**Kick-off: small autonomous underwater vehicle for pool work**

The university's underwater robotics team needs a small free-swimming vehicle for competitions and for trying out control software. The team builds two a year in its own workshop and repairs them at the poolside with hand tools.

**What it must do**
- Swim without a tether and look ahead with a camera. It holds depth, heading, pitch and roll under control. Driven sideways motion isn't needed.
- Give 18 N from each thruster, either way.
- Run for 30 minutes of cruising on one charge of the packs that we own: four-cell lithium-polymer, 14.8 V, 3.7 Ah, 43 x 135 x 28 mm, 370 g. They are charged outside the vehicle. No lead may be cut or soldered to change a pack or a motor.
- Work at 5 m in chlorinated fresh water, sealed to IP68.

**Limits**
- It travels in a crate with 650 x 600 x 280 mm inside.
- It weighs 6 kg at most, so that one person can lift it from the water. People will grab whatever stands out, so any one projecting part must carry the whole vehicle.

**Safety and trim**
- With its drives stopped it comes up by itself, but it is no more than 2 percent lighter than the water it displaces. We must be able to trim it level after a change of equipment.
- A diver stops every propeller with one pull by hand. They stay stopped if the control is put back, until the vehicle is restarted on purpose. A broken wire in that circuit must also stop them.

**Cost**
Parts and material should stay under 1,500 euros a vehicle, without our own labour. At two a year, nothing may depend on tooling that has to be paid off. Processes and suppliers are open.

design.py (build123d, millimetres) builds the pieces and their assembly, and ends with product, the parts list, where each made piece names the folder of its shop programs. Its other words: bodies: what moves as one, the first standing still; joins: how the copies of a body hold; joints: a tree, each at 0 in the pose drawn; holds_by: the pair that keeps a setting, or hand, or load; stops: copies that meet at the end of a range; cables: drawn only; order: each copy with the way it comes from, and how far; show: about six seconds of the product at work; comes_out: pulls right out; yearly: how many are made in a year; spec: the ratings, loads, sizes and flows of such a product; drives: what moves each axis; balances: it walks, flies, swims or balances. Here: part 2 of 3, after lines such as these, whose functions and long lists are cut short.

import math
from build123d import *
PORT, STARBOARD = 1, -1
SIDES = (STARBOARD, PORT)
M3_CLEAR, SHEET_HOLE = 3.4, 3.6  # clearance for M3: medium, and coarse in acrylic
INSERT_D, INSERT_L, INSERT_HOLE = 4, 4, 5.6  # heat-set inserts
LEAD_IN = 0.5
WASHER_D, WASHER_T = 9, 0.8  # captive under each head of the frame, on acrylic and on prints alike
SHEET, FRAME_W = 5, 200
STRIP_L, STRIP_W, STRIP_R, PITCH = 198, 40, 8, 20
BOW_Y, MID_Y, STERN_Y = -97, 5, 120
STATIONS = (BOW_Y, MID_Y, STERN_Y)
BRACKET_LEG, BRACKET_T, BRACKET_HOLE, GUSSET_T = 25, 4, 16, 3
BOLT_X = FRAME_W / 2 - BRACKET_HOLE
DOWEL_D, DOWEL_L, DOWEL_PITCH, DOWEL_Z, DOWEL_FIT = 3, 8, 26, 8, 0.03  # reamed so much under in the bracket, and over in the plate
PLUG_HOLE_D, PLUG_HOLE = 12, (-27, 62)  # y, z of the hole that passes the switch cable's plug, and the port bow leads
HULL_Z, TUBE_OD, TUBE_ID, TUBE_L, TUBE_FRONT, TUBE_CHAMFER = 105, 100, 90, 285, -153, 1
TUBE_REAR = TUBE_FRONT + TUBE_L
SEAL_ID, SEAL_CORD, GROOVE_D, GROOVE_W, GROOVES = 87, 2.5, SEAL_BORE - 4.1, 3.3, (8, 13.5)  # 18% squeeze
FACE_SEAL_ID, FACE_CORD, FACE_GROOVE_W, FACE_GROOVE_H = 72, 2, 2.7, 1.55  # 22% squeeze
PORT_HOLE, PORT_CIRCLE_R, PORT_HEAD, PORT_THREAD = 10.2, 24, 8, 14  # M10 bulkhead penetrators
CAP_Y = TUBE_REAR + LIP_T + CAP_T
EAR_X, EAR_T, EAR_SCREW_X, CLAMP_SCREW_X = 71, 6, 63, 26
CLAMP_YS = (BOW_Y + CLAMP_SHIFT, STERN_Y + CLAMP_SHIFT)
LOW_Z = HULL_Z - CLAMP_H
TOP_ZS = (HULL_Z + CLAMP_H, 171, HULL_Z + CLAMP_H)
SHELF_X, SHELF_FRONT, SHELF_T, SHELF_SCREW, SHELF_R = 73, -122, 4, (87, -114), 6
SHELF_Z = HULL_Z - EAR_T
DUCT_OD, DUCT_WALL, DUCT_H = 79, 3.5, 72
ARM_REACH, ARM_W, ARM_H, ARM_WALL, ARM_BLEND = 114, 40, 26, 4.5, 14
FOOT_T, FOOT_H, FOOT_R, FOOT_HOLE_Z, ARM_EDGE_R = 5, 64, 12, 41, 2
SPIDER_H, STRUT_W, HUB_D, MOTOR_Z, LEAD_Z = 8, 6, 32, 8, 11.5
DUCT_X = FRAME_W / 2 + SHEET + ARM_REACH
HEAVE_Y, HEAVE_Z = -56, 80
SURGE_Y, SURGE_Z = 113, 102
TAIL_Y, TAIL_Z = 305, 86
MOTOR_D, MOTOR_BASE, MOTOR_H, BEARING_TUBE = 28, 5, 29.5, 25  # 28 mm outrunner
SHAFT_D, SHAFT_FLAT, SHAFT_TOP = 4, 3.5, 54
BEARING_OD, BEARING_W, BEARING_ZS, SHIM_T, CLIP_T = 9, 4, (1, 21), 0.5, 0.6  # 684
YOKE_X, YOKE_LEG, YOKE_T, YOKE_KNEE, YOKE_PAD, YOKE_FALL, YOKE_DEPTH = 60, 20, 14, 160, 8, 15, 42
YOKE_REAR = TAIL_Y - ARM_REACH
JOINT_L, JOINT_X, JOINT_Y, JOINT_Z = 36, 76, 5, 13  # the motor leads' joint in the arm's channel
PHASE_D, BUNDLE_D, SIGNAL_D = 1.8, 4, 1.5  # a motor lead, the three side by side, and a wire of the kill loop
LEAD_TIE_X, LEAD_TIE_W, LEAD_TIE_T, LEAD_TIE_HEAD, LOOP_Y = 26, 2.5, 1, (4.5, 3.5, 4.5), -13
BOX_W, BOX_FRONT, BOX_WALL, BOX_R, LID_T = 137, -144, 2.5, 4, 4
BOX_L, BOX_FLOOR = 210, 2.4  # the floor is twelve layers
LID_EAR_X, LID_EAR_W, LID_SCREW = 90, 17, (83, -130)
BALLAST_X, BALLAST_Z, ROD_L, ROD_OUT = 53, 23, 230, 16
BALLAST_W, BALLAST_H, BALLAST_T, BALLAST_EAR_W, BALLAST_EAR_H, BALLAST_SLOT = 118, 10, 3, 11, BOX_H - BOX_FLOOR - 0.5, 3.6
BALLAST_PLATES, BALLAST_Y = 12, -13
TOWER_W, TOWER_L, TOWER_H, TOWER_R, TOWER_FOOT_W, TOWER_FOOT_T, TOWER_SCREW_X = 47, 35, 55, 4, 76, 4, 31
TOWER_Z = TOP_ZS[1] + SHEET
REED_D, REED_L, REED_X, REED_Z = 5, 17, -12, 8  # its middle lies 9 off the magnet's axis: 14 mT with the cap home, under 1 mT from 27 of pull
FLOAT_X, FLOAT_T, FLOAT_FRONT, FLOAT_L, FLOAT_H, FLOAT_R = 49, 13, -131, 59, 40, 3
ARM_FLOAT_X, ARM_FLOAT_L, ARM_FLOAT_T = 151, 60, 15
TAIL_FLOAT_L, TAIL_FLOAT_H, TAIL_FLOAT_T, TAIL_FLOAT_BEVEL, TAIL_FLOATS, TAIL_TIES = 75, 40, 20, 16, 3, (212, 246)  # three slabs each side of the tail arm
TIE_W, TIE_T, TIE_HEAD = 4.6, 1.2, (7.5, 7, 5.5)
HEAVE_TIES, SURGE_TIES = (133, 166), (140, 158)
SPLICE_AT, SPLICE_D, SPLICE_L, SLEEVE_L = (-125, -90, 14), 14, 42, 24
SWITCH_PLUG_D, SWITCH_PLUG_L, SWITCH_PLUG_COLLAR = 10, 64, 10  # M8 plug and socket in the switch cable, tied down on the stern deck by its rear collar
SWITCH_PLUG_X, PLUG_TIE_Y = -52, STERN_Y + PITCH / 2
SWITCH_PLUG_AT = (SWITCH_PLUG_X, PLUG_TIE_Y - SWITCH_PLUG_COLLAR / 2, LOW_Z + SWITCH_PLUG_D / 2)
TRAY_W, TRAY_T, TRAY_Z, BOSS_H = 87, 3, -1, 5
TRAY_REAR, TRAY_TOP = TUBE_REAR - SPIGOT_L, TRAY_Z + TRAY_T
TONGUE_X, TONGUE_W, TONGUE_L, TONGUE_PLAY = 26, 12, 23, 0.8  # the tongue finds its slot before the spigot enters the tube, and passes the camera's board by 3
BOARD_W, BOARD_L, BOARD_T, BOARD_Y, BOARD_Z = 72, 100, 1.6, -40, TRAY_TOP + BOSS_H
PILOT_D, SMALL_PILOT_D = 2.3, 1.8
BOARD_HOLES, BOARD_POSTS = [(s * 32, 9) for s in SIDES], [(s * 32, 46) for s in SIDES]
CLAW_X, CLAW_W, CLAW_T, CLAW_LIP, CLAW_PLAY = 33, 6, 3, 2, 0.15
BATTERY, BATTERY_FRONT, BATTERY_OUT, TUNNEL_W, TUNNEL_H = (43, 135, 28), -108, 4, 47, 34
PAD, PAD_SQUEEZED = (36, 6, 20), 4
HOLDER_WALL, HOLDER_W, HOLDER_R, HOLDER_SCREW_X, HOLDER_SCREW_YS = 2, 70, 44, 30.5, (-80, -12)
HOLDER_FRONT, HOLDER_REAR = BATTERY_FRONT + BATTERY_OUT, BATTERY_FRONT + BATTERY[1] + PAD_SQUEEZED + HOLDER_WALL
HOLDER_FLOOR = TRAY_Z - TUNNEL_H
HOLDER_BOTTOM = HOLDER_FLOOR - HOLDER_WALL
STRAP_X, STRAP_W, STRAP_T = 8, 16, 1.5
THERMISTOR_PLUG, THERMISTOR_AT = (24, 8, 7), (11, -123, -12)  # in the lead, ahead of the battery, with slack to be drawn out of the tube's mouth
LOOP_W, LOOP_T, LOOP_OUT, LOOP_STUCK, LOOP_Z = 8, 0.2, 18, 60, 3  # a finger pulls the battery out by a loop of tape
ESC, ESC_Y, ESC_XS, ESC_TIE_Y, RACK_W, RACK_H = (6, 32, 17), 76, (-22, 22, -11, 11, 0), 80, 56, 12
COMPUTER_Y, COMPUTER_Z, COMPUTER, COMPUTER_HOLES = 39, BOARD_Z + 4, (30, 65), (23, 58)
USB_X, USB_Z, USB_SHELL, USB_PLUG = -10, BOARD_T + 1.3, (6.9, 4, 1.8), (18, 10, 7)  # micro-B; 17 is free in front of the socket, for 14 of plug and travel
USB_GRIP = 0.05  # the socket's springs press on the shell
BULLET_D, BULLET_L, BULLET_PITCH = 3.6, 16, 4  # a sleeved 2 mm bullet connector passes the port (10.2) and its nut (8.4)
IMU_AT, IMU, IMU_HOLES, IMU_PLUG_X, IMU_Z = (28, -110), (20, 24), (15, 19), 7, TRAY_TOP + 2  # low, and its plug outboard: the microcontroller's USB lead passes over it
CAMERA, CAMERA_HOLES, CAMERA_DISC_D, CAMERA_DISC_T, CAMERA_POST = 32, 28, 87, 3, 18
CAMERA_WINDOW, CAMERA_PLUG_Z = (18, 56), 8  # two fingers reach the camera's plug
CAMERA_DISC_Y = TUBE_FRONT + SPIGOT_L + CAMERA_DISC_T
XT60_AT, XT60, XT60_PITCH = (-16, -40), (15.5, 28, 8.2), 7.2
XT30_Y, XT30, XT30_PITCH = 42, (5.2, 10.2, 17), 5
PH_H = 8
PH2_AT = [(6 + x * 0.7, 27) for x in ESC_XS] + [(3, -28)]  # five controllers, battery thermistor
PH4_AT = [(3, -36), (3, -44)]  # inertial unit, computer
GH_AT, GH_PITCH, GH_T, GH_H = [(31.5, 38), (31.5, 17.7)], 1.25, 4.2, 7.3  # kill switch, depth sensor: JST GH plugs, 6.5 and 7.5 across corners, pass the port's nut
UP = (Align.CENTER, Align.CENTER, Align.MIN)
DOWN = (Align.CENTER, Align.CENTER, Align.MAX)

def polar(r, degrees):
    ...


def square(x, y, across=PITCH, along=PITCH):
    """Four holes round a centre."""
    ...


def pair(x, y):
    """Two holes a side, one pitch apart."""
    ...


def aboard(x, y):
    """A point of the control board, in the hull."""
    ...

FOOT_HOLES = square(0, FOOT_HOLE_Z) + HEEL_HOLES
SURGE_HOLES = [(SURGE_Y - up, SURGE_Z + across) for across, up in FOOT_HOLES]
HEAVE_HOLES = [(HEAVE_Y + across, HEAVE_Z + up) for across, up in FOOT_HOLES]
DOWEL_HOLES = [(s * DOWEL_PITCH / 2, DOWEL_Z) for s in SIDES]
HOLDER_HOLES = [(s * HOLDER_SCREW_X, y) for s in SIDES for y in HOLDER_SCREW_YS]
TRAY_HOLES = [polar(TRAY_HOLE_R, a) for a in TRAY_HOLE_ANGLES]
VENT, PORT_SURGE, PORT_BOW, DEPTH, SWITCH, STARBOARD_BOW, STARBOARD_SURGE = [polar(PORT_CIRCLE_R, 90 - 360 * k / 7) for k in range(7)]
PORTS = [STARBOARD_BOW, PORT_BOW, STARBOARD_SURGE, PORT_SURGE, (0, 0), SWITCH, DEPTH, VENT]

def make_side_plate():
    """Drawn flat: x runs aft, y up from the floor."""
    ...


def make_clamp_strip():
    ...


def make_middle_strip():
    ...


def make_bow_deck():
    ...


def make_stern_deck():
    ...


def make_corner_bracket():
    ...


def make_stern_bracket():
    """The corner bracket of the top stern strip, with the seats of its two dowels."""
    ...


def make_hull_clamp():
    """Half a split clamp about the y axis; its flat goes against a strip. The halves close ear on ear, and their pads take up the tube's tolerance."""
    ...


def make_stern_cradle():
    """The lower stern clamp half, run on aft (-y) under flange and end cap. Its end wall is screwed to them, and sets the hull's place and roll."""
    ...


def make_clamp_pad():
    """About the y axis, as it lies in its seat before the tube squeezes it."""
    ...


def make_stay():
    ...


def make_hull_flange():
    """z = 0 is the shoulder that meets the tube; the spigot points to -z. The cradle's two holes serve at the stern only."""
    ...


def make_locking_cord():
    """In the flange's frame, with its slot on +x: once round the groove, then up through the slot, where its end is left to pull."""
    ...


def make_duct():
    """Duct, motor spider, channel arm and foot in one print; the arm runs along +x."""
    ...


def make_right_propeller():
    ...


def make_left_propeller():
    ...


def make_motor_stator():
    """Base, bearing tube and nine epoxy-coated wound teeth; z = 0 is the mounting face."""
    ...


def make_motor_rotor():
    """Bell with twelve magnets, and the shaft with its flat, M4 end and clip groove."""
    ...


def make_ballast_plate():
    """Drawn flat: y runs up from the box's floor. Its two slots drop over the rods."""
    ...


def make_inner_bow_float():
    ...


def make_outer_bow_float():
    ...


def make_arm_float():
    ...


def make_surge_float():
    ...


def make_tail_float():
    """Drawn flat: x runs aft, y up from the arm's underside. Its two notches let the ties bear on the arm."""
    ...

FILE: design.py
def make_battery_holder():
    """A channel under the tray, open to the bow. Its two lower corners are runners, which pass the narrowest cast bore, 88.5, and steady the tray in the tube."""
    with BuildPart() as holder:
        with BuildSketch(Plane.XZ.offset(-HOLDER_REAR)):
            with Locations((0, TRAY_Z)):
                Rectangle(TUNNEL_W + 2 * HOLDER_WALL, TRAY_Z - HOLDER_BOTTOM, align=(Align.CENTER, Align.MAX))
                Rectangle(HOLDER_W, HOLDER_WALL, align=(Align.CENTER, Align.MAX))
            Circle(HOLDER_R, mode=Mode.INTERSECT)
        extrude(amount=HOLDER_REAR - HOLDER_FRONT)
        with Locations((0, HOLDER_FRONT, HOLDER_FLOOR)):
            Box(TUNNEL_W, HOLDER_REAR - HOLDER_WALL - HOLDER_FRONT, TUNNEL_H, align=(Align.CENTER, Align.MIN, Align.MIN), mode=Mode.SUBTRACT)
        chamfer([e for e in holder.edges().group_by(Axis.Y)[0] if abs(e.center().X) < TUNNEL_W / 2 + 1 and e.center().Z > HOLDER_FLOOR - 1], LEAD_IN)
        with BuildSketch(Plane.YZ):
            with Locations(((HOLDER_FRONT + HOLDER_REAR) / 2, HOLDER_FLOOR + TUNNEL_H / 2)):
                with GridLocations(22, 0, 6, 1):
                    Circle(9)
        extrude(amount=HOLDER_W / 2, both=True, mode=Mode.SUBTRACT)
        with Locations(*[(x, y, TRAY_Z) for x, y in HOLDER_HOLES]):
            Cylinder(M3_CLEAR / 2, HOLDER_WALL, align=DOWN, mode=Mode.SUBTRACT)
    return holder.part


def make_camera_mount():
    """Screwed to the bow flange, so that the camera comes off with the dome. Its slot takes the tray's tongue."""
    with BuildPart() as mount:
        with BuildSketch():
            Circle(CAMERA_DISC_D / 2)
            with Locations((TONGUE_X, TRAY_Z + TRAY_T / 2)):
                Rectangle(TONGUE_W + TONGUE_PLAY, TRAY_T + TONGUE_PLAY, mode=Mode.SUBTRACT)
        extrude(amount=CAMERA_DISC_T)
        chamfer(mount.edges().group_by(Axis.Z)[0].filter_by(GeomType.LINE), 1.5)
        with Locations(*[(x, y, CAMERA_DISC_T) for x, y in square(0, 0, CAMERA_HOLES, CAMERA_HOLES)]):
            Cone(4, 2.75, CAMERA_POST, align=UP)
            with Locations((0, 0, CAMERA_POST)):
                Cylinder(SMALL_PILOT_D / 2, 7, align=DOWN, mode=Mode.SUBTRACT)
        with Locations(*TRAY_HOLES):
            Hole(M3_CLEAR / 2)
        with BuildSketch():
            SlotOverall(CAMERA_WINDOW[1], CAMERA_WINDOW[0], rotation=90)
        extrude(amount=CAMERA_DISC_T, mode=Mode.SUBTRACT)
    return mount.part


def make_control_board():
    with BuildPart() as board:
        with BuildSketch():
            RectangleRounded(BOARD_W, BOARD_L, 3)
            with Locations(*BOARD_HOLES):
                Circle(1.6, mode=Mode.SUBTRACT)
            with Locations(*[(XT60_AT[0] + s * XT60_PITCH / 2, XT60_AT[1]) for s in SIDES]):
                Circle(2.7 / 2, mode=Mode.SUBTRACT)
            with Locations(*[(x, XT30_Y + k * XT30_PITCH / 2) for x in ESC_XS for k in (-1, 1)]):
                Circle(1.8 / 2, mode=Mode.SUBTRACT)
        extrude(amount=BOARD_T)
    return board.part


def module(size, holes, chips):
    """A bought board: its outline, holes, and the parts on it as (x, y, width, length, height)."""
    with BuildPart() as board:
        with BuildSketch():
            RectangleRounded(*size, 2)
            with Locations(*holes):
                Circle(1.35, mode=Mode.SUBTRACT)
        extrude(amount=BOARD_T)
        for x, y, *body in chips:
            with Locations((x, y, BOARD_T)):
                Box(*body, align=UP)
    return board.part


def make_computer():
    with BuildPart() as computer:
        add(module(COMPUTER, square(0, 0, *COMPUTER_HOLES), [(1, 4, 15, 15, 1.4), (1, -14, 12, 12, 1.6), (-11.5, 0, 5, 50, 6), (0, -30, 16, 5, 3.5), (0, 26, 12, 11, 1.4), (12, 18, 6, 11, 3.2), (12, USB_X, 6, 7.5, 2.6), (12, -21, 6, 7.5, 2.6)]))
        with Locations((COMPUTER[0] / 2, USB_X, USB_Z)):
            Box(USB_SHELL[1], USB_SHELL[0], USB_SHELL[2] - USB_GRIP, align=(Align.MAX, Align.CENTER, Align.CENTER), mode=Mode.SUBTRACT)
    return computer.part


def make_usb_plug():
    """An angled plug: its shell points to +y, and its lead leaves to -x."""
    with BuildPart() as body:
        with Locations((USB_PLUG[1] / 2, 0, 0)):
            Box(*USB_PLUG, align=(Align.MAX, Align.MAX, Align.CENTER))
        fillet(body.edges().filter_by(Axis.Z), 1)
        Box(*USB_SHELL, align=(Align.CENTER, Align.MIN, Align.CENTER))
    return body.part


def make_inertial_unit():
    return module(IMU, square(0, 0, *IMU_HOLES)[::3], [(0, -2, 5, 4, 1.2), (IMU_PLUG_X, 0, 4.5, 10, PH_H)])


def make_camera():
    with BuildPart() as camera:
        add(module((CAMERA + 2, CAMERA + 2), square(0, 0, CAMERA_HOLES, CAMERA_HOLES), [(0, 0, 17, 17, 8)]))
        Cylinder(6, 18, align=UP)
        with Locations((0, 0, 18)):
            Cylinder(7.5, 4, align=UP)
    return camera.part


def block(size, edge=1.0):
    with BuildPart() as body:
        Box(*size, align=UP)
        fillet(body.edges().filter_by(Axis.Y), edge)
    return body.part


def make_battery_pad():
    """As it is before the battery squeezes it; y = 0 is its sticky back."""
    with BuildPart() as pad:
        Box(*PAD, align=(Align.CENTER, Align.MAX, Align.CENTER))
    return pad.part


def make_battery_loop():
    """Tape stuck to both flanks of the battery; y = 0 is the battery's front."""
    with BuildPart() as loop:
        with BuildSketch():
            for grow, mode in ((LOOP_T, Mode.ADD), (0, Mode.SUBTRACT)):
                with Locations((0, -LOOP_OUT - grow)):
                    RectangleRounded(BATTERY[0] + 2 * grow, BATTERY[1], 4 + grow, align=(Align.CENTER, Align.MIN), mode=mode)
            with Locations((0, LOOP_STUCK)):
                Rectangle(2 * BATTERY[0], BATTERY[1], align=(Align.CENTER, Align.MIN), mode=Mode.SUBTRACT)
        extrude(amount=LOOP_W)
    return loop.part


def plug(size, axis):
    """A socket with its keyed plug in it."""
    with BuildPart() as body:
        Box(*size, align=UP)
        chamfer(body.edges().filter_by(axis).sort_by(Axis.X)[:2], min(size) / 4)
    return body.part


def gh_plug(pins):
    """An upright JST GH socket with its latched plug in it; the pins stand in a row along y."""
    with BuildPart() as body:
        Box(GH_T, (pins - 1) * GH_PITCH + 4.5, 4, align=UP)
        Box(GH_T, (pins - 1) * GH_PITCH + 2.5, GH_H, align=UP)
    return body.part


def make_thermistor_plug():
    """A latched plug and socket for two wires; the leads leave along x."""
    with BuildPart() as body:
        Box(THERMISTOR_PLUG[0], THERMISTOR_PLUG[1] - 2, THERMISTOR_PLUG[2] - 2)
        Box(THERMISTOR_PLUG[0] / 2, *THERMISTOR_PLUG[1:])
    return body.part


def make_switch_plug():
    """A moulded M8 plug and socket, screwed together by their two collars."""
    with BuildPart() as body:
        Cylinder(SWITCH_PLUG_D / 2 - 0.5, SWITCH_PLUG_L)
        chamfer(body.edges().filter_by(GeomType.CIRCLE), 2)
        with Locations(*[(0, 0, s * SWITCH_PLUG_COLLAR / 2) for s in SIDES]):
            Cylinder(SWITCH_PLUG_D / 2, SWITCH_PLUG_COLLAR - 1)
    return body.part


def bulkhead_fitting(bore, knob=0):
    """An M10 fitting with an O-ring groove under its head; the thread points to -z."""
    with BuildPart() as fitting:
        Cylinder(8.5, 2, align=UP)
        with BuildSketch(Plane.XY.offset(2)):
            RegularPolygon(7, 6, major_radius=False)
        extrude(amount=PORT_HEAD - 2)
        Cylinder(5, PORT_THREAD, align=DOWN)
        chamfer(fitting.edges().filter_by(GeomType.CIRCLE).sort_by(Axis.Z)[0], LEAD_IN)
        with BuildSketch():
            Circle(7.5)
            Circle(5.4, mode=Mode.SUBTRACT)
        extrude(amount=1.15, mode=Mode.SUBTRACT)
        if knob:
            Cylinder(5, PORT_HEAD + knob, align=UP)
        if bore:
            Hole(bore / 2)
    return fitting.part


# ---------------------------------------------------------------- standard parts

def ring(bore, outside, height):
    with BuildPart() as part:
        Cylinder(outside / 2, height, align=UP)
        if bore:
            Hole(bore / 2)
    return part.part


def o_ring(bore, cord):
    with BuildPart() as part:
        Torus((bore + cord) / 2, cord / 2)
    return part.part


def cap_screw(length):
    """ISO 4762 M3."""
    with BuildPart() as screw:
        Cylinder(2.75, 3, align=UP)
        chamfer(screw.edges().filter_by(GeomType.CIRCLE).sort_by(Axis.Z)[-1], 0.3)
        Cylinder(1.5, length, align=DOWN)
        with BuildSketch(Plane.XY.offset(3)):
            RegularPolygon(1.25, 6, major_radius=False)
        extrude(amount=-1.6, mode=Mode.SUBTRACT)
    return screw.part


def washer_screw(length):
    """A cap screw with a captive washer; z = 0 is the washer's face on the work."""
    with BuildPart() as screw:
        Cylinder(WASHER_D / 2, WASHER_T, align=UP)
        with Locations((0, 0, WASHER_T)):
            add(cap_screw(length))
    return screw.part


def make_dowel():
    """ISO 2338."""
    with BuildPart() as dowel:
        Cylinder(DOWEL_D / 2, DOWEL_L, align=UP)
        chamfer(dowel.edges().filter_by(GeomType.CIRCLE), 0.3)
    return dowel.part


def make_ballast_rod():
    with BuildPart() as rod:
        Cylinder(1.5, ROD_L, align=DOWN)
    return rod.part


def button_screw(length):
    """ISO 7380 M3."""
    with BuildPart() as screw:
        with BuildSketch(Plane.XZ):
            with BuildLine():
                Polyline((1.2, 1.65), (0, 1.65), (0, 0), (2.85, 0), (2.85, 0.25))
                RadiusArc((2.85, 0.25), (1.2, 1.65), -3.7)
            make_face()
        revolve(axis=Axis.Z)
        Cylinder(1.5, length, align=DOWN)
        with BuildSketch(Plane.XY.offset(1.65)):
            RegularPolygon(1, 6, major_radius=False)
        extrude(amount=-1.1, mode=Mode.SUBTRACT)
    return screw.part


def tapping_screw(d, length):
    with BuildPart() as screw:
        Cylinder(0.95 * d, 0.83 * d, align=UP)
        fillet(screw.edges().filter_by(GeomType.CIRCLE).sort_by(Axis.Z)[-1], 0.4 * d)
        Cylinder(d / 2, length - 0.8 * d, align=DOWN)
        with Locations((0, 0, -length)):
            Cone(0.1 * d, d / 2, 0.8 * d, align=UP)
    return screw.part


def nut(d, flats, height, flange=0, collar=0):
    with BuildPart() as part:
        with BuildSketch():
            RegularPolygon(flats / 2, 6, major_radius=False)
        extrude(amount=height)
        if flange:
            Cylinder(flange / 2, 0.8, align=UP)
        if collar:
            Cylinder(flats / 2 - 0.2, collar, align=UP)
        Hole(d / 2)
    return part.part


def make_insert():
    with BuildPart() as insert:
        Cylinder(INSERT_D / 2, INSERT_L, align=DOWN)
        Hole(3 / 2)
    return insert.part


def make_shaft_clip():
    """DIN 6799, for a 3.2 groove."""
    with BuildPart() as clip:
        add(ring(3.2, 7, CLIP_T))
        Box(7, 2.7, CLIP_T, align=(Align.MIN, Align.CENTER, Align.MIN), mode=Mode.SUBTRACT)
    return clip.part


def make_splice():
    with BuildPart() as splice:
        Cylinder(SPLICE_D / 2, SPLICE_L * 0.75, align=UP)
        fillet(splice.edges().filter_by(GeomType.CIRCLE).sort_by(Axis.Z)[0], 3)
        with Locations((0, 0, SPLICE_L * 0.75)):
            Cone(SPLICE_D / 2, 4, SPLICE_L * 0.25, align=UP)
    return splice.part


def sleeve(lead, outside, length):
    """Glue-lined heat-shrink as shrunk: full over its joint, and closed on the lead at both ends."""
    end = [(lead / 2, 0), (lead / 2 + 0.6, 0), (outside / 2, 5)]
    with BuildPart() as part:
        with BuildSketch(Plane.XZ):
            Polygon(*end, *[(r, length - z) for r, z in end[::-1]], align=None)
        revolve(axis=Axis.Z)
    return part.part


def band(outline, width=TIE_W, thickness=TIE_T, head=None, tail=None, rounded=()):
    """A tie or strap drawn tight round an outline in the y-z plane. head: where it locks; tail: length and angle of the free end."""
    with BuildPart() as tie:
        with BuildSketch(Plane.YZ) as loop:
            Polygon(*outline, align=None)
            if rounded:
                fillet([v for v in loop.vertices() if (v.X, v.Y) in rounded], FLOAT_R)
            inside = loop.face()
            offset(amount=thickness)
            add(inside, mode=Mode.SUBTRACT)
        extrude(amount=width / 2, both=True)
        if head:
            with Locations((0, *head)):
                Box(*TIE_HEAD, align=UP)
        if tail:
            length, angle = tail
            with BuildSketch(Plane((0, head[0], head[1] + TIE_HEAD[2] / 2), x_dir=(0, *polar(1, angle)), z_dir=(0, *polar(1, angle + 90)))):
                Polygon((0, -width / 2), (length - 6, -width / 2), (length, -1), (length, 1), (length - 6, width / 2), (0, width / 2), align=None)
            extrude(amount=thickness / 2, both=True)
    return tie.part


def corners(y0, y1, z0, z1):
    return [(y0, z0), (y1, z0), (y1, z1), (y0, z1)]


def float_tie(head_y, tail):
    top, y0, y1 = TOP_ZS[0], BOW_Y - STRIP_W / 2, BOW_Y + STRIP_W / 2
    foam = corners(FLOAT_FRONT, FLOAT_FRONT + FLOAT_L, top - FLOAT_H, top)
    return band([*foam[:3], (y1, top + SHEET), (y0, top + SHEET), foam[3]], head=(head_y, top + SHEET), tail=tail, rounded=foam)


def arm_tie(tail, leads=False):
    """Round arm and floats, and at port over the motor leads that lie under them."""
    floor = -2 * ARM_FLOAT_T
    first, *rest = corners(-ARM_W / 2, ARM_W / 2, floor, ARM_H)
    over_leads = [(LOOP_Y + k * BUNDLE_D / 3, floor - BUNDLE_D - 0.1) for k in (-1, 1) if leads]
    return band([first, *over_leads, *rest], head=(ARM_W / 2 - TIE_HEAD[1] / 2, ARM_H), tail=tail)


def make_lead_tie():
    """Round a strut of the spider and the three leads that come down beside it."""
    strut, out = STRUT_W / 2, STRUT_W / 2 + BUNDLE_D + 0.3
    with BuildPart() as tie:
        add(band([(-strut, 0), (out, 0), (out, SPIDER_H + 1), (strut + 1, SPIDER_H + 1), (-strut, SPIDER_H)], LEAD_TIE_W, LEAD_TIE_T))
        with Locations((0, -strut, SPIDER_H / 2)):
            Box(*LEAD_TIE_HEAD, align=(Align.CENTER, Align.MAX, Align.CENTER))
    return tie.part


def make_plug_tie():
    """Over the switch plug and through two holes of the stern deck; the head lies under the deck."""
    r = SWITCH_PLUG_D / 2
    with BuildPart() as tie:
        with BuildSketch(Plane.XZ):
            for grow, mode in ((LEAD_TIE_T, Mode.ADD), (0, Mode.SUBTRACT)):
                with BuildLine():
                    Polyline((-r - grow, 0), (-r - grow, -r - SHEET - grow), (r + grow, -r - SHEET - grow), (r + grow, 0))
                    CenterArc((0, 0), r + grow, 0, 180)
                make_face(mode=mode)
        extrude(amount=LEAD_TIE_W / 2, both=True)
        with Locations((0, 0, -r - SHEET)):
            Box(*LEAD_TIE_HEAD, rotation=(90, 0, 0), align=(Align.CENTER, Align.MAX, Align.CENTER))
    return tie.part


def make_battery_strap():
    """Through the tray's two slots, under the holder, and over the battery's front."""
    round_holder = [(HOLDER_FRONT, HOLDER_BOTTOM), (HOLDER_REAR, HOLDER_BOTTOM), (HOLDER_REAR, TRAY_TOP), (HOLDER_FRONT, TRAY_TOP)]
    return band([*round_holder, (BATTERY_FRONT, HOLDER_FLOOR + BATTERY[2]), (BATTERY_FRONT, HOLDER_FLOOR)], STRAP_W, STRAP_T)


def make_surge_tie():
    """Drawn upside down: the head lies under the float."""
    return band(corners(-ARM_H / 2, ARM_H / 2, -ARM_W / 2, ARM_W / 2 + ARM_FLOAT_T), head=(-ARM_H / 4, ARM_W / 2 + ARM_FLOAT_T))


def make_tail_tie():
    """Drawn upside down: the head lies under the floats."""
    half = ARM_W / 2 + TAIL_FLOATS * TAIL_FLOAT_T
    return band(corners(-half, half, -ARM_H, 0), head=(half / 2, 0))


def make_controller_tie():
    stack, top = max(ESC_XS) + ESC[0] / 2, TRAY_TOP + ESC[2]
    half = [(RACK_W / 2, TRAY_Z), (RACK_W / 2, TRAY_TOP + RACK_H), (stack, top)]
    return band(half + [(-y, z) for y, z in half[::-1]], head=(max(ESC_XS) / 4, top))


# ---------------------------------------------------------------- places

X, Y, Z = Vector(1, 0, 0), Vector(0, 1, 0), Vector(0, 0, 1)


def at(point, z=Z, x=None):
    """A place whose z axis points along z."""
    return Location(Plane(point, x_dir=x or (Y if abs(z.X) else X), z_dir=z))


HULL = Pos(0, 0, HULL_Z)
BOW_END, STERN_END = at((0, TUBE_FRONT, HULL_Z), -Y), at((0, TUBE_REAR, HULL_Z), Y, -X)
HULL_ENDS = (BOW_END, STERN_END)
PORT_PLACES = [at((x, CAP_Y, HULL_Z + z), Y) for x, z in PORTS]
THRUSTERS = {
    "starboard heave": at((-DUCT_X, HEAVE_Y, HEAVE_Z), Z, X),
    "port heave": at((DUCT_X, HEAVE_Y, HEAVE_Z), Z, -X),
    "starboard surge": at((-DUCT_X, SURGE_Y, SURGE_Z), -Y, X),
    "port surge": at((DUCT_X, SURGE_Y, SURGE_Z), -Y, -X),
    "stern heave": at((0, TAIL_Y, TAIL_Z), Z, -Y),
}
DUCTS = list(THRUSTERS.values())
MOTORS = [duct * Pos(0, 0, MOTOR_Z) for duct in DUCTS]
WHITE, TAN, TAIL, RIGHT, LEFT = (0, 3), (1, 2), 4, (0, 2, 4), (1, 3)
BRACKETS = [at((s * FRAME_W / 2, y, z), way, -s * X) for s in SIDES for y, top in zip(STATIONS, TOP_ZS) for z, way in ((LOW_Z, Z), (top, -Z))]
PINNED = (5, 11)  # the top stern brackets
BOW_SADDLE, CRADLE, *CLAMP_CAPS = CLAMPS = [at((0, y, HULL_Z), way) for way in (-Z, Z) for y in CLAMP_YS]
CAMERA_MOUNT = at((0, CAMERA_DISC_Y, HULL_Z), -Y)
CAMERA_PLACE = CAMERA_MOUNT * Pos(0, 0, CAMERA_DISC_T + CAMERA_POST)
BOARD_TOP = HULL_Z + BOARD_Z + BOARD_T
KNOB = Pos(0, MID_Y, TOWER_Z + TOWER_H)
USB_AT = Vector(USB_X, COMPUTER_Y - COMPUTER[0] / 2, HULL_Z + COMPUTER_Z + USB_Z)
CAMERA_BACK = Vector(0, CAMERA_DISC_Y - CAMERA_DISC_T - CAMERA_POST, HULL_Z + CAMERA_PLUG_Z)

# M3 x 20 bolts by the joint that they make: (under the head, the way the shank points, grip).
# A key holds the head, and the lock nut is drawn to 400 N, which is 9.7 MPa under a nut's flange and 7.5 under a washer.
BOLTS = {}
for s in SIDES:
    for name, top in (("low", None), ("top", TOP_ZS)):
        BOLTS[name, s] = [((s * (FRAME_W / 2 - BRACKET_T), y + k * PITCH / 2, top[i] - BRACKET_HOLE if top else LOW_Z + BRACKET_HOLE), s * X, BRACKET_T + SHEET) for i, y in enumerate(STATIONS) for k in (-1, 1)]
    BOLTS["heave", s] = [((s * (FRAME_W / 2 - SHELF_T), y, z), s * X, SHELF_T + SHEET + FOOT_T) for y, z in HEAVE_HOLES[:4]]
    for name, holes in (("heel", HEAVE_HOLES[4:]), ("surge", SURGE_HOLES[:4]), ("surge heel", SURGE_HOLES[4:])):
        BOLTS[name, s] = [((s * FRAME_W / 2, y, z), s * X, SHEET + FOOT_T) for y, z in holes]
    BOLTS["stay", s] = [((s * SHELF_SCREW[0], SHELF_SCREW[1], SHELF_Z - SHEET), Z, SHEET + SHELF_T)]
for y, top in zip(STATIONS, TOP_ZS):
    BOLTS["low strip", y] = [((*p, LOW_Z + BRACKET_T), -Z, BRACKET_T + SHEET + LID_T * (y == MID_Y)) for p in pair(BOLT_X, y)]
    BOLTS["top strip", y] = [((*p, top - BRACKET_T), Z, BRACKET_T + SHEET) for p in pair(BOLT_X, y)]
BOLTS["lid"] = [((s * LID_SCREW[0], LID_SCREW[1], LOW_Z), -Z, SHEET + LID_T) for s in SIDES]
BOLTS["tower"] = [((*p, TOP_ZS[1]), Z, SHEET + TOWER_FOOT_T) for p in pair(TOWER_SCREW_X, MID_Y)]

BOLTS["tail"] = [((x, YOKE_REAR - YOKE_PAD, TAIL_Z + z), Y, YOKE_PAD + FOOT_T) for x, z in FOOT_HOLES]
ALL_BOLTS = [(key, *bolt) for key, some in BOLTS.items() for bolt in some]
BOLT_KINDS = {"low strip": "Strip bolt", "top strip": "Strip bolt", **dict.fromkeys(("heel", "surge", "surge heel", "stay", "lid", "tower"), "Washer screw")}
KINDS = [BOLT_KINDS.get(key if isinstance(key, str) else key[0], "Frame screw") for key, *_ in ALL_BOLTS]
EAR_BOLTS = [((s * EAR_SCREW_X, y, HULL_Z - EAR_T - stay), Z, 2 * EAR_T + stay) for y, stay in zip(CLAMP_YS, (SHEET, 0)) for s in SIDES]
YOKE_BOLTS = [((*p, TOP_ZS[2] - YOKE_T), Z, YOKE_T + SHEET) for p in pair(YOKE_X, STERN_Y)]
HOLDER_BOLTS = [((*p, HULL_Z + TRAY_TOP), -Z, TRAY_T + HOLDER_WALL) for p in HOLDER_HOLES]
BOX_NUTS = [at((s * BALLAST_X, y, BALLAST_Z), way) for y, way in ((BOX_FRONT, -Y), (BOX_FRONT + BOX_L, Y)) for s in SIDES]
TRIM_NUTS = [at((s * BALLAST_X, y, BALLAST_Z), way) for y, way in ((BALLAST_Y, -Y), (BALLAST_Y + BALLAST_PLATES * BALLAST_T, Y)) for s in SIDES]


def head_of(point, way, grip):
    return at(point, -way)


def heads_of(kind):
    return [head_of(*bolt[1:]) for bolt, its in zip(ALL_BOLTS, KINDS) if its == kind]


def nut_of(point, way, grip):
    return at(Vector(point) + way * grip, way)


# ---------------------------------------------------------------- wiring

def lay(corners, radius, offset=0.0, angle=0.0):
    """Points and directions of a wire through corners rounded to radius; offset and angle give its place in a bundle."""
    points = [Vector(p) for p in corners]
    ways = [(b - a).normalized() for a, b in zip(points, points[1:])]
    aside = Plane((0, 0, 0), z_dir=ways[0]).x_dir.rotate(Axis((0, 0, 0), ways[0]), angle) * offset
    through = [(points[0] + aside, ways[0])]
    for corner, before, after in zip(points[1:], ways, ways[1:]):
        turn = before.get_angle(after)
        reach = radius * math.tan(math.radians(turn / 2))
        through.append((corner - before * reach + aside, before))
        aside = aside.rotate(Axis((0, 0, 0), before.cross(after)), turn)
        through.append((corner + after * reach + aside, after))
    through.append((points[-1] + aside, ways[-1]))
    kept = [b for a, b in zip(through, through[1:]) if (b[0] - a[0]).length > 0.2]
    return [["frame", [round(v, 2) for v in p], [round(v, 3) for v in way]] for p, way in through[:1] + kept]


def wire(d, colour, *runs):
    return {"d": d, "finish": colour + " plastic", "through": [point for run in runs for point in run]}


def cable(d, colour, corners, radius=None):
    return wire(d, colour, lay(corners, radius or 3.5 * d))


def midway(a, b):
    """The place of a sleeve on the straight from a to b."""
    a, b = Vector(a), Vector(b)
    return Location(Plane((a + b) / 2, z_dir=b - a)) * Pos(0, 0, -SLEEVE_L / 2)


def into_hull(port, y):
    """From astern through a penetrator."""
    return [(port[0], y, HULL_Z + port[1]), (port[0], CAP_Y - PORT_THREAD - 1, HULL_Z + port[1])]


def on_duct(duct, *points):
    return [tuple((duct * Pos(p)).position) for p in points]


def along_arm(duct):
    """From the motor through the leads' joint to the arm's foot."""
    joint = [(JOINT_X + k * (JOINT_L / 2 + 3), JOINT_Y, JOINT_Z) for k in (-1, 1)]
    return on_duct(duct, (MOTOR_D / 2, 0, LEAD_Z), (DUCT_OD / 2 + 4, 0, LEAD_Z), *joint, (ARM_REACH - FOOT_T - 2, 0, LEAD_Z))


def arch(a, b, z):
    """Up from one plug and down into another."""
    return [a, (*a[:2], z), (*b[:2], z), b]


RED, YELLOW, BLACK, PINK, SLEEVE, GREY = "#a02028", "#e8c840", "#16181c", "#e0406a", "#e8705f", "#d8d8d8"
ESC_Z, ESC_TOP, PLUG_TOP = HULL_Z + TRAY_TOP + ESC[2] / 2, HULL_Z + TRAY_TOP + ESC[2], BOARD_TOP + PH_H
ESC_FRONT, ESC_REAR, RUN_Z = ESC_Y - ESC[1] / 2, ESC_Y + ESC[1] / 2, HEAVE_Z + LEAD_Z
BULLETS = [[(x, ESC_REAR, ESC_Z + 2 + k * BULLET_PITCH) for k in (-1, 0, 1)] for x in ESC_XS]
# The port bow loop: down beside a strut, each lead through a sleeve of its own, and on under the floats. Between its ties a lead is 100 long at most; into the blades and back is 115
BESIDE_STRUT = (STRUT_W + BUNDLE_D) / 2 + 0.2
OFF_SPIDER = on_duct(DUCTS[1], (MOTOR_D / 2 - 1, BESIDE_STRUT, LEAD_Z), (LEAD_TIE_X - 7, BESIDE_STRUT, LEAD_Z), (LEAD_TIE_X + 2, BESIDE_STRUT, LEAD_Z - 9))
SLACK_LOOPS = [[(DUCT_X + x, HEAVE_Y + y, z) for x, y, z in loop] for loop in (
    ((-24, -7, 69), (1, -3, 46), (-37, -10, 47)),
    ((-24, -14, 70), (1, -21, 42), (-37, -14, 44)),
    ((-22, -19, 72), (1, -27, 45), (-37, -19, 46)))]
UNDER_FLOATS = (HEAVE_Y + LOOP_Y, HEAVE_Z - 2 * ARM_FLOAT_T - BUNDLE_D / 2 - 0.05)
MOTOR_RUNS = [
    [*along_arm(DUCTS[0]), (-82, HEAVE_Y, RUN_Z), (-82, 173, RUN_Z)],
    [(HEAVE_TIES[1] + TIE_W, *UNDER_FLOATS), (116, *UNDER_FLOATS), (116, *PLUG_HOLE), (84, *PLUG_HOLE), (84, PLUG_HOLE[0], RUN_Z), (82, 173, RUN_Z)],
    *[[*along_arm(duct), (s * 89, SURGE_Y - LEAD_Z, SURGE_Z), (s * 89, 167, SURGE_Z)] for s, duct in zip(SIDES, DUCTS[2:])],
    [*along_arm(DUCTS[TAIL]), (0, YOKE_REAR - 14, TAIL_Z + LEAD_Z)],
]


def phase_lead(motor, k):
    """In a bundle of three from the motor through its penetrator, then alone to its bullet connector."""
    run, port, end, place = MOTOR_RUNS[motor], PORTS[motor], Vector(BULLETS[motor][k]) + Y * BULLET_L, {"offset": 1.1, "angle": 120 * k}
    loop = [lay(OFF_SPIDER, 8, **place), lay(SLACK_LOOPS[k], 5.5)] if motor == 1 else []
    bundle = lay([*run, *into_hull(port, run[-1][1] if any(port) else CAP_Y + 17)], 8, **place)
    return wire(PHASE_D, (RED, YELLOW, BLACK)[k], *loop, bundle, lay([end + Y, end], 0))


REED_END = Vector(REED_X, MID_Y - TOWER_L / 2, TOWER_Z + REED_Z)
SPLICE_TOP = Vector(SPLICE_AT) + Z * SPLICE_L
SWITCH_RUNS = [
    (PINK, [(-13, -22, 184), (-38, -42, 173), (-58, -64, 173), (-88, -51, 175), (-96, -48, 188), (-105, -44, 188), (-114, -16, 188), (-115, -42, 169), (-119, -68, 146), (-126, -81, 118), (-130, -83, 84)]),
    (BLACK, [(-13, -21, 184), (-29, -17, 184), (-62, -27, 183), (-85, -20, 187), (-108, -26, 187), (-119, -32, 152), (-119, -38, 120), (-120, -80, 110), (-117, -82, 80)]),
]
SLEEVED = [SWITCH_RUNS[run][1][k:k + 2] for run, k in ((0, 2), (0, 7), (1, 1))]
BATTERY_END = (BATTERY_FRONT, HULL_Z + HOLDER_FLOOR + BATTERY[2] / 2)
XT60_END = (BOARD_Y + XT60_AT[1] - XT60[1], BOARD_TOP + XT60[2] / 2)
OUTLET_Y, PH2S, PH4S, GHS = BOARD_Y + XT30_Y, *[[aboard(*p) for p in some] for some in (PH2_AT, PH4_AT, GH_AT)]
THERMISTOR_ENDS = [Vector(THERMISTOR_AT) + Vector(s * THERMISTOR_PLUG[0] / 2, 0, HULL_Z) for s in SIDES]
SWITCH_PLUG_ENDS = [Vector(SWITCH_PLUG_AT) + Y * s * SWITCH_PLUG_L / 2 for s in SIDES]
USB_END = USB_AT + Vector(USB_PLUG[1] / 2 - USB_PLUG[0], -USB_PLUG[1] / 2, 0)
CAMERA_LOOP = [(x, y, HULL_Z + z) for x, y, z in ((-28, 0, 28), (-28, -118, 28), (-14, -118, 34), (-14, -70, 34), (14, -70, 34), (14, -108, 32), (0, -114, CAMERA_PLUG_Z))]

# Rails and circuits inside the hull
#   Battery   4-cell LiPo, 14.8 V, 3.7 Ah, with its own protection; 14 AWG leads to the XT60 plug, then a 30 A blade fuse. Its thermistor parts at a plug in the lead.
#   Thrust    14.8 V behind the MOSFET Q1: 12.5 A rated, 22 A peak. Five XT30 plugs and 18 AWG pairs feed the five 20 A speed controllers.
#   Motors    each has three 18 AWG phase leads, told apart by colour: 2 mm bullet connectors at its controller, a potted penetrator, and at the arm three more, each in
#             its own glue-lined heat-shrink, which pass the 7 mm holes. 2.5 A rated, 4.4 A peak. No brakes and no encoders: the controllers sense back EMF.
#   5 V       2 A converter behind the MOSFET Q2, for the microcontroller on the board and, by four-way plugs, the computer and the inertial unit.
#             The camera's lead runs from its own four-way plug to the computer's USB socket.
#   3.3 V     5 mA from the microcontroller's regulator, for the depth sensor and its side of the I2C level shifter Q7, Q8, by a four-pin GH plug.
#   Signals   the microcontroller sends each controller its pulses on a two-way plug, reads the two sensors over I2C and talks to the computer over a serial line.
#   Stop      the reed switch closes a 27 mA loop of two wires, by an M8 plug in the frame and a three-pin GH plug, each with one pin unused. Pulling the cap opens the loop
#             and cuts all five drives. So does a broken wire: it takes a leak under 500 ohms to hold the loop, and pool water gives 1 to 20 k.
#   Latch     Q1's gate current runs through the loop's transistor Q3 and through Q5, which Q6 keeps on only while that current flows. Once the loop has opened,
#             closing it again leaves the drives dead. Only the microcontroller's ARM pulse sets the latch, and it gives one alone after each cold start,
#             40 s after a person's start command, which the computer only passes on from its Wi-Fi. The microcontroller checks the command's code, which the computer
#             doesn't store, and reads the loop: if that is open at the command, or opens in the 40 s, the command is void.
#             C5, from Q6's base to its emitter, keeps the latch open when the battery is plugged in with the cap home. The ARM pulse lasts 10 ms.
#   On, off   pushing the cap home turns Q2 on, and wakes only the boards. The microcontroller holds it on. A minute after the thrust rail has dropped, or ten minutes
#             after waking if the rail has stayed down, it halts the computer and lets go.
#             With the cap out the closed vehicle then draws nothing, and only from there does the cap start it again. The battery is taken out to be charged.
CABLES = [
    *[phase_lead(motor, k) for motor in range(5) for k in range(3)],
    *[cable(1.8, colour, arch((x, ESC_FRONT + 5 + 2 * k, ESC_TOP), (x, OUTLET_Y - k * XT30_PITCH / 2, BOARD_TOP + XT30[2]), BOARD_TOP + XT30[2] + 8 + 1.5 * k))
      for x in ESC_XS for k, colour in ((1, RED), (-1, BLACK))],
    *[cable(1.2, GREY, [(x, ESC_FRONT, ESC_TOP - 3), (x, ESC_FRONT - 3, ESC_TOP - 3), (x, ESC_FRONT - 7, PLUG_TOP + 5), (x + 5.5, OUTLET_Y + 7, PLUG_TOP + 5), (x + 5.5, OUTLET_Y - 6, PLUG_TOP + 5), (*p, PLUG_TOP + 5), (*p, PLUG_TOP)])
      for x, p in zip(ESC_XS, PH2S)],
    *[cable(3.4, colour, [(x, *XT60_END), (x, XT60_END[0] - 16, XT60_END[1]), (x, XT60_END[0] - 16, BATTERY_END[1]), (x, *BATTERY_END)])
      for x, colour in ((XT60_AT[0] - XT60_PITCH / 2, RED), (XT60_AT[0] + XT60_PITCH / 2, BLACK))],
    cable(1.5, GREY, [(18, *BATTERY_END), (18, -114, BATTERY_END[1]), (35, -114, BATTERY_END[1]), (35, THERMISTOR_AT[1], THERMISTOR_ENDS[1].Z), THERMISTOR_ENDS[1]]),
    cable(1.5, GREY, [THERMISTOR_ENDS[0], THERMISTOR_ENDS[0] - X * 6, *[(x, y, PLUG_TOP + 6) for x, y in ((-7, THERMISTOR_AT[1]), (12, THERMISTOR_AT[1]), (12, -96), (-5, -96), (-5, -78), PH2S[5])], (*PH2S[5], PLUG_TOP)]),
    *[cable(SIGNAL_D, colour, [REED_END + X * (k - 1) * SIGNAL_D, *run, SPLICE_TOP + Vector(2 * k - 2, 0, 12), SPLICE_TOP + X * (2 * k - 2)], 5) for k, (colour, run) in enumerate(SWITCH_RUNS)],
    cable(3, BLACK, [SPLICE_AT, (*SPLICE_AT[:2], 3), (-113, -68, 3), (-118, PLUG_HOLE[0], 36), (-118, *PLUG_HOLE), (-88, *PLUG_HOLE), (SWITCH_PLUG_X, PLUG_HOLE[0], SWITCH_PLUG_AT[2]), SWITCH_PLUG_ENDS[0]], 9.6),
    cable(3, BLACK, [SWITCH_PLUG_ENDS[1], (SWITCH_PLUG_X, 173, SWITCH_PLUG_AT[2]), *into_hull(SWITCH, 173)[:1],
                     (SWITCH[0], 102, HULL_Z + SWITCH[1]), (31.5, 83, 88), (31.5, 63, 88), (31.5, 63, PLUG_TOP + 9), (*GHS[0], PLUG_TOP + 9), (*GHS[0], BOARD_TOP + GH_H)], 9.6),
    cable(2, GREY, [(DEPTH[0], CAP_Y - PORT_THREAD, HULL_Z + DEPTH[1]), (DEPTH[0], 110, HULL_Z + DEPTH[1]), (35, 92, 92), (35, 69, 92), (35, 69, PLUG_TOP + 7), (35, -8, PLUG_TOP + 7), (*GHS[1], PLUG_TOP + 7), (*GHS[1], BOARD_TOP + GH_H)]),
    cable(2, GREY, arch((IMU_AT[0] + IMU_PLUG_X, IMU_AT[1], HULL_Z + IMU_Z + BOARD_T + PH_H), (*PH4S[0], PLUG_TOP), PLUG_TOP + 8)),
    cable(2, GREY, arch((5.5, COMPUTER_Y + 11.5, HULL_Z + COMPUTER_Z + BOARD_T + 6), (5.5, PH4S[1][1], PLUG_TOP), PLUG_TOP + 12)),
    cable(2, BLACK, [USB_END, USB_END - X * 9, *CAMERA_LOOP, CAMERA_BACK + Y * PH_H]),  # its loop lets the bow end come off by 100
]


# ---------------------------------------------------------------- order of assembly

def copies(piece, *numbers):
    return [f"{piece}-{n}" for n in numbers]


def put(names, way=None, travel=60):
    step = {"put": [names] if isinstance(names, str) else names}
    return {**step, "from": list(way), "travel": travel} if way else step


def tied(*names):
    return [{"put": [name], "in_place": "tied"} for name in names]


def group(name, steps, way, travel=150):
    return [{"group": name, "steps": steps}, put("@" + name, way, travel)]


BOLT_NAMES = [f"{kind}-{KINDS[:k + 1].count(kind)}" for k, kind in enumerate(KINDS)]
BRACKET_NAMES = [f"Stern bracket-{PINNED.index(k) + 1}" if k in PINNED else f"Corner bracket-{k + 1 - sum(n < k for n in PINNED)}" for k in range(len(BRACKETS))]


def brought(names, *moves):
    """By several straight moves, given from the place outward."""
    return {"put": names, "path": [list(move) for move in moves]}


def bolted(*keys):
    """Screws from one side, then their nuts from the other. A strip's bolts go in past the brackets' gussets, a surge heel's nuts by the open side of the channel."""
    steps = []
    for key in keys:
        numbers, way = [k for k, bolt in enumerate(ALL_BOLTS) if bolt[0] == key], BOLTS[key][0][1]
        screws, nuts = [BOLT_NAMES[k] for k in numbers], [f"Flange nut-{k + 1}" for k in numbers]
        if KINDS[numbers[0]] == "Strip bolt":
            steps += [brought(screws[2 * k:2 * k + 2], -way * 22, X * -s * 12, Y * (45 if key[1] == MID_Y else -45), Z * 150) for k, s in enumerate(SIDES)]
        else:
            steps.append(put(screws, -way, 22))
        steps.append(brought(nuts, way * 14, -Y * 70, Z * 100) if key[0] == "surge heel" else put(nuts, way, 14))
    return steps


DUCT_NAMES = {k: f"{piece} duct-{n + 1}" for piece, some in (("White", WHITE), ("Tan", TAN), ("Tail", [TAIL])) for n, k in enumerate(some)}
CLAMP_NAMES = ["Hull clamp-1", "Stern cradle-1", "Hull clamp-2", "Hull clamp-3"]
PROP_NAMES = {k: f"{piece} propeller-{n + 1}" for piece, some in (("Right", RIGHT), ("Left", LEFT)) for n, k in enumerate(some)}
AXES = [Plane(duct).z_dir for duct in DUCTS]


def bearing(n):
    return [f"Bearing outer ring-{n}", f"Bearing inner ring-{n}"]


def thruster(k, way):
    """The upper bearing is pressed onto the shaft first, with the bell's crown on the anvil. The shaft is then pressed into the lower one, whose inner ring
    a hollow anvil backs through the base, so no press bears on the balls. The motor comes assembled; these steps are its maker's"""
    n, axis = k + 1, AXES[k]
    rotor = [put(f"Motor rotor-{n}"), put(bearing(2 * n), -axis, 30)]
    motor = [put(f"Motor stator-{n}"), put(bearing(2 * n - 1), -axis, 10), *group(f"rotor {n}", rotor, axis, 40),
             put(f"Shaft shim-{n}", -axis, 6), put(f"Shaft clip-{n}", -axis, 6)]
    return group(f"thruster {n}", [put(DUCT_NAMES[k]), *group(f"motor {n}", motor, axis, 80), put(copies("Motor screw", *range(4 * n - 3, 4 * n + 1)), -axis, 15),
                                   put(PROP_NAMES[k], axis, 45), put(f"Propeller nut-{n}", axis, 25)], way, 60)


def side(s):
    k, mount = SIDES.index(s), "Port mount-1" if s == PORT else "Starboard mount-1"
    return group(f"side {k + 1}", [put(f"Side plate-{k + 1}"), *thruster(k, s * X), put(mount, -s * X), *bolted(("heave", s), ("heel", s)), *thruster(k + 2, s * X), *bolted(("surge heel", s), ("surge", s)),
                                   put(f"Stay-{k + 1}", -Z), *bolted(("stay", s)),
                                   *group(f"pinned bracket {k + 1}", [put(BRACKET_NAMES[PINNED[k]]), put(copies("Dowel", 2 * k + 1, 2 * k + 2), s * X, 10)], -s * X, 30),
                                   put(BRACKET_NAMES[6 * k:PINNED[k]], -s * X, 30), *bolted(("low", s), ("top", s))], Z)


def clamp_half(n):
    """The two lower halves have inserts for their strips, the upper two for the ear screws."""
    way = -Z if n < 3 else Z
    pads = [put(name, -way, 10) for name in copies("Clamp pad", 2 * n - 1, 2 * n)]
    return group(f"clamp {n}", [put(CLAMP_NAMES[n - 1]), *pads, put(copies("Insert", 2 * n - 1, 2 * n), way, 10)], Z)


def sealed_flange(n):
    return [put(f"Hull flange-{n}"), *[{"put": [name], "in_place": "opened"} for name in copies("Radial seal", 2 * n - 1, 2 * n)], put(f"Face seal-{n}", Y * SIDES[n - 1], 10)]


FITTINGS = copies("Penetrator", *range(1, 7)) + ["Depth sensor-1", "Vent plug-1"]
PLUGS = ["Battery plug-1", *copies("Power plug", *range(1, 6)), *copies("Two-way plug", *range(1, 7)), *copies("Four-way plug", 1, 2), "Stop plug-1", "Sensor plug-1"]
MORE_NUTS = copies("Flange nut", *range(len(ALL_BOLTS) + 1, len(ALL_BOLTS) + 9))  # of the yoke and the ballast plates
END_CAP = [put("End cap-1"), put(copies("Port seal", *range(1, 9)), Y, 10), put(FITTINGS, Y, 20), put(copies("Port nut", *range(1, 9)), -Y, 12)]
TRAY_STEPS = [
    put("Tray-1"), *group("holder", [put("Battery holder-1"), put("Battery pad-1", Z, 40)], -Z, 60), put(copies("Holder screw", 1, 2, 3, 4), Z, 12), put(copies("Holder nut", 1, 2, 3, 4), -Z, 8),
    *group("battery", [put("Battery-1"), put("Battery loop-1", -Y, 70)], -Y, 160), *tied("Battery strap-1"),
]
BOW_STEPS = [
    *sealed_flange(1), *group("camera", [put("Camera mount-1"), put("Camera-1", -Y), put(copies("Module screw", *range(7, 11)), -Y, 10), put("Four-way plug-3", Y, 30)], Y, 60), put(copies("Mount screw", 1, 2), Y, 10),
    put("Dome-1", -Y), put("Dome ring-1", -Y), put(copies("Cover screw", *range(1, 7)), -Y, 15),
]
# Battery: with the vent's plug and the bow cord out, a lever in the flange's slots starts the bow end, which bares the battery's plug, its thermistor's plug, strap and loop.
# Boards: with the stern cord out too and the ballast box off, the ear screws are slackened five turns from below, and so are the nuts of the bow and stern top strips. Those strips
# lift with their floats, ties and tail, the upper clamp halves with them, and the tube slides forward. The stern flange stays screwed to its cradle and carries the tray.
# Leads: each penetrator is potted on its leads at the bench, plugs and all, since the inner ones pass its port and nut. The outer ends are threaded through plate and arm,
# and plugged to the motor, once hull and tail are in the frame. Motors, switch and hull all part at these joints and at the switch plug, and no lead is cut.
HULL_STEPS = [
    *sealed_flange(2), *group("end cap", END_CAP, Y, 30), put(copies("Cap screw", *range(1, 7)), Y, 15),
    *group("tray", TRAY_STEPS, -Y, 60), put(copies("Tray screw", 1, 2), -Y, 14),
    {"group": "board", "steps": [put("Control board-1"), put(PLUGS, Z, 20)]}, brought(["@board"], Y * (CLAW_LIP + 1), Z * 40), put(copies("Board screw", 1, 2), Z, 12),
    *[step for n in range(1, 6) for step in group(f"controller {n}", [put(f"Speed controller-{n}"), put(copies("Motor plug", *range(3 * n - 2, 3 * n + 1)), Y, 8)], Z, 30)], *tied("Controller tie-1"),
    put(["Computer-1", "Inertial unit-1"], Z, 30), put(copies("Module screw", *range(1, 7)), Z, 10), brought(["USB plug-1"], -Y * 5, Z * 40),
    put("Thermistor plug-1", -Y, 30), put("Hull tube-1", -Y, 320), *group("bow end", BOW_STEPS, -Y, 60), {"put": copies("Locking cord", 1, 2), "in_place": "threaded"}, {"put": ["Tape band-1"], "in_place": "wound"},
]
# Trim: the box drops off with its lid, by the six nuts under the lid's ears. The plates lift off their rods, and four nuts clamp them anywhere between the posts.
BOX_STEPS = [
    put("Ballast box-1"), put(copies("Insert", 9, 10, 11, 12), Z, 10), *[put(name, Z) for name in copies("Ballast plate", *range(1, BALLAST_PLATES + 1))],
    put(MORE_NUTS[4:], Z, 30), put(copies("Ballast rod", 1, 2), -Y, ROD_L), put(copies("Ballast nut", 1, 2), -Y, 22), put(copies("Ballast nut", 3, 4), Y, 10),
    put("Box lid-1", Z), put(copies("Lid screw", 1, 2, 3, 4), Z, 12),
]
TOWER_STEPS = [put("Middle strip-1"), put("Switch tower-1", Z), *bolted("tower"), put("Reed switch-1", -Y, 35), {"put": ["Cap ring-1"], "in_place": "opened"}]
CAP_STEPS = [put("Switch cap-1"), put("Magnet-1", Z, 50), put("Cap plug-1", Z, 50)]
TIES = {
    "Starboard float tie-1": ["Yellow bow float-1", "Green bow float-1", "Clamp strip-1"], "Port float tie-1": ["Yellow bow float-2", "Green bow float-2", "Clamp strip-1"],
    **{f"Starboard {place} tie-1": [DUCT_NAMES[0], "Yellow arm float-1", "Blue arm float-1"] for place in ("inner", "outer")},
    **{f"Port {place} tie-1": [DUCT_NAMES[1], "Green arm float-1", "Yellow arm float-2"] for place in ("inner", "outer")},
    **{f"Surge tie-{n + 1}": [DUCT_NAMES[2 + n // 2], f"Surge float-{1 + n // 2}"] for n in range(4)},
    **{name: [DUCT_NAMES[TAIL], *copies("Tail float", *range(1, 2 * TAIL_FLOATS + 1))] for name in copies("Tail tie", 1, 2)},
    "Lead tie-1": [DUCT_NAMES[1]], "Plug tie-1": ["Switch plug-1", "Stern deck-1"],
}
ORDER = [
    put(["Bow deck-1", "Stern deck-1"]), *side(STARBOARD), *side(PORT), *bolted(("low strip", BOW_Y), ("low strip", STERN_Y)),
    *clamp_half(1), *clamp_half(2), put(copies("Clamp screw", 1, 2, 3, 4), -Z, 12),
    {"group": "hull", "steps": HULL_STEPS}, brought(["@hull"], -Y * 4, Z * 150), put(copies("Cradle screw", 1, 2), Y, 18), *clamp_half(3), *clamp_half(4),
    put(copies("Ear screw", 1, 2, 3, 4), -Z, 22), put("Middle strip-2", -Z), *group("ballast", BOX_STEPS, -Z, 60), *bolted("lid", ("low strip", MID_Y)),
    put("Clamp strip-1", Z), *bolted(("top strip", BOW_Y)),
    *group("tail", [put("Stern yoke-1"), *thruster(TAIL, Y), *bolted("tail"), put("Clamp strip-2", Z),
                    put(copies("Yoke screw", 1, 2, 3, 4), -Z, 28), put(MORE_NUTS[:4], Z, 14)], Z), *bolted(("top strip", STERN_Y)),
    {"put": [*copies("Lead joint", 1, 2, 3, 4), *copies("Lead sleeve", 1, 2, 3)], "in_place": "threaded"}, put("Switch plug-1", Y, 80),
    *group("tower", TOWER_STEPS, Z), *bolted(("top strip", MID_Y)), *group("cap", CAP_STEPS, Z, 50),
    put("Yellow bow float-1", -Y), put("Yellow bow float-2", -Y), put(copies("Green bow float", 1, 2), -Y),
    put(["Yellow arm float-1", "Green arm float-1", "Surge float-1", "Surge float-2"], -Z), put(["Blue arm float-1", "Yellow arm float-2"], -Z),
    *[put(copies("Tail float", n, n + TAIL_FLOATS), Z) for n in range(1, TAIL_FLOATS + 1)],
    *tied(*TIES), put("Taped splice-1", -X), {"put": copies("Wire sleeve", 1, 2, 3), "in_place": "threaded"},
]


def made(folder, material, finish, **more):
    return {"folder": folder, "material": material, "finish": finish, **more}


def bought(name, finish, material, grams, **more):
    return {"bought": name, "finish": finish, "material": material, "grams": grams, **more}


def stainless(name):
    return {"bought": name, "finish": "stainless steel", "material": "stainless steel 316"}


def thread(male, d, pitch, x, y, z0, z1):
    return {"male": male, "d": d, "pitch": pitch, "from": [x, y, z0], "to": [x, y, z1]}


def sems(length):
    return bought(f"socket screw M3 x {length} with captive washer {WASHER_D} x {WASHER_T}", "stainless steel", "stainless steel 316", round(0.9 + 0.05 * length, 1),
                  threads=[thread(True, 3, 0.5, 0, 0, 0, WASHER_T - length)])


def fitting(name, finish, grams):
    return bought(name, finish, "aluminium 6061-T6", grams, threads=[thread(True, 10, 1.5, 0, 0, 0, -PORT_THREAD)])


def nylon_tie(length, tail, grams=1.5):
    return bought(f"cable tie {TIE_W} x {length}, " + (f"tail cut to {tail}" if tail else "cut flush"), "black plastic", "PA6", grams, flexible=True)


WHITE_PRINT, BLACK_PRINT, PINK_PRINT, ANODISED = "#f4f4f2 plastic", "#1b1c20 plastic", "#f2aab8 plastic", "#17181a anodised"
YELLOW_FOAM, GREEN_FOAM, BLUE_FOAM = "#e6cf1a plastic", "#62c21e plastic", "#1c84c8 plastic"
MOTOR = "flooded brushless motor 2822, 300 rpm/V, 14.8 V, 65 W, sensorless"
FULL_SPEED = 3400 * 6  # degrees a second
HANDS = [1 if k in RIGHT else -1 for k in range(5)]
NAMES = list(THRUSTERS)


def spin(turns, *thrust):
    """Each propeller's angle after so many turns of forward or reverse thrust."""
    return {name: 360 * turns * hand * way for name, hand, way in zip(NAMES, HANDS, thrust)}


if __name__ == "__main__":
    side_plate, clamp_strip, middle_strip, bracket, clamp, stay = make_side_plate(), make_clamp_strip(), make_middle_strip(), make_corner_bracket(), make_hull_clamp(), make_stay()
    flange, duct, stator, rotor, right, left = make_hull_flange(), make_duct(), make_motor_stator(), make_motor_rotor(), make_right_propeller(), make_left_propeller()
    inner_float, outer_float, float_slab, surge_float, surge_tie, ballast = make_inner_bow_float(), make_outer_bow_float(), make_arm_float(), make_surge_float(), make_surge_tie(), make_ballast_plate()
    m3x8, m3x10, m3x12, m3x16, button, insert = *map(cap_screw, (8, 10, 12, 16)), button_screw(6), make_insert()
    sems10, sems20, sems25, rod, dowel, stern_bracket = *map(washer_screw, (10, 20, 25)), make_ballast_rod(), make_dowel(), make_stern_bracket()
    cord, clamp_pad, tail_float, tail_tie = make_locking_cord(), make_clamp_pad(), make_tail_float(), make_tail_tie()
    flange_nut, plain_nut, lock_nut, prop_nut, port_nut = nut(3, 5.5, 3, flange=8, collar=4.6), nut(3, 5.5, 2.4), nut(3, 5.5, 2.4, collar=4), nut(4, 7, 3.2, collar=5), nut(10, 16, 5)
    board_screw, module_screw, penetrator, clip = tapping_screw(2.9, 9.5), tapping_screw(2.2, 6.5), bulkhead_fitting(5), make_shaft_clip()
    radial_seal, face_seal, port_seal = o_ring(SEAL_ID, SEAL_CORD), o_ring(FACE_SEAL_ID, FACE_CORD), o_ring(11, 1.5)
    outer_race, inner_race, shim = ring(6, BEARING_OD, BEARING_W), ring(SHAFT_D, 5.6, BEARING_W), ring(SHAFT_D + 0.1, 5.6, SHIM_T)
    controller, power_plug, small_plug, wide_plug = block(ESC), plug(XT30, Axis.Z), plug((5.9, 4.5, PH_H), Axis.Z), plug((9.9, 4.5, PH_H), Axis.Z)
    wire_sleeve, lead_sleeve, lead_joint, bullet = sleeve(SIGNAL_D, 4, SLEEVE_L), sleeve(PHASE_D, 5, SLEEVE_L), sleeve(BUNDLE_D, 7, JOINT_L), ring(0, BULLET_D, BULLET_L)
    assembly = Compound(children=[
        *[at((x, 0, 0), X) * side_plate for x in (-FRAME_W / 2 - SHEET, FRAME_W / 2)],  # Side plate
        Pos(0, BOW_Y, LOW_Z - SHEET) * make_bow_deck(),  # Bow deck-1
        Pos(0, STERN_Y, LOW_Z - SHEET) * make_stern_deck(),  # Stern deck-1
        *[Pos(0, y, z) * clamp_strip for y, z in ((BOW_Y, TOP_ZS[0]), (STERN_Y, TOP_ZS[2]))],  # Clamp strip
        *[Pos(0, MID_Y, z) * middle_strip for z in (TOP_ZS[1], LOW_Z - SHEET)],  # Middle strip
        *[place * bracket for k, place in enumerate(BRACKETS) if k not in PINNED],  # Corner bracket
        *[BRACKETS[k] * stern_bracket for k in PINNED],  # Stern bracket
        *[BRACKETS[k] * at((BRACKET_T, y, z), -X) * dowel for k in PINNED for y, z in DOWEL_HOLES],  # Dowel
        *[place * clamp for place in (BOW_SADDLE, *CLAMP_CAPS)],  # Hull clamp
        CRADLE * make_stern_cradle(),  # Stern cradle-1
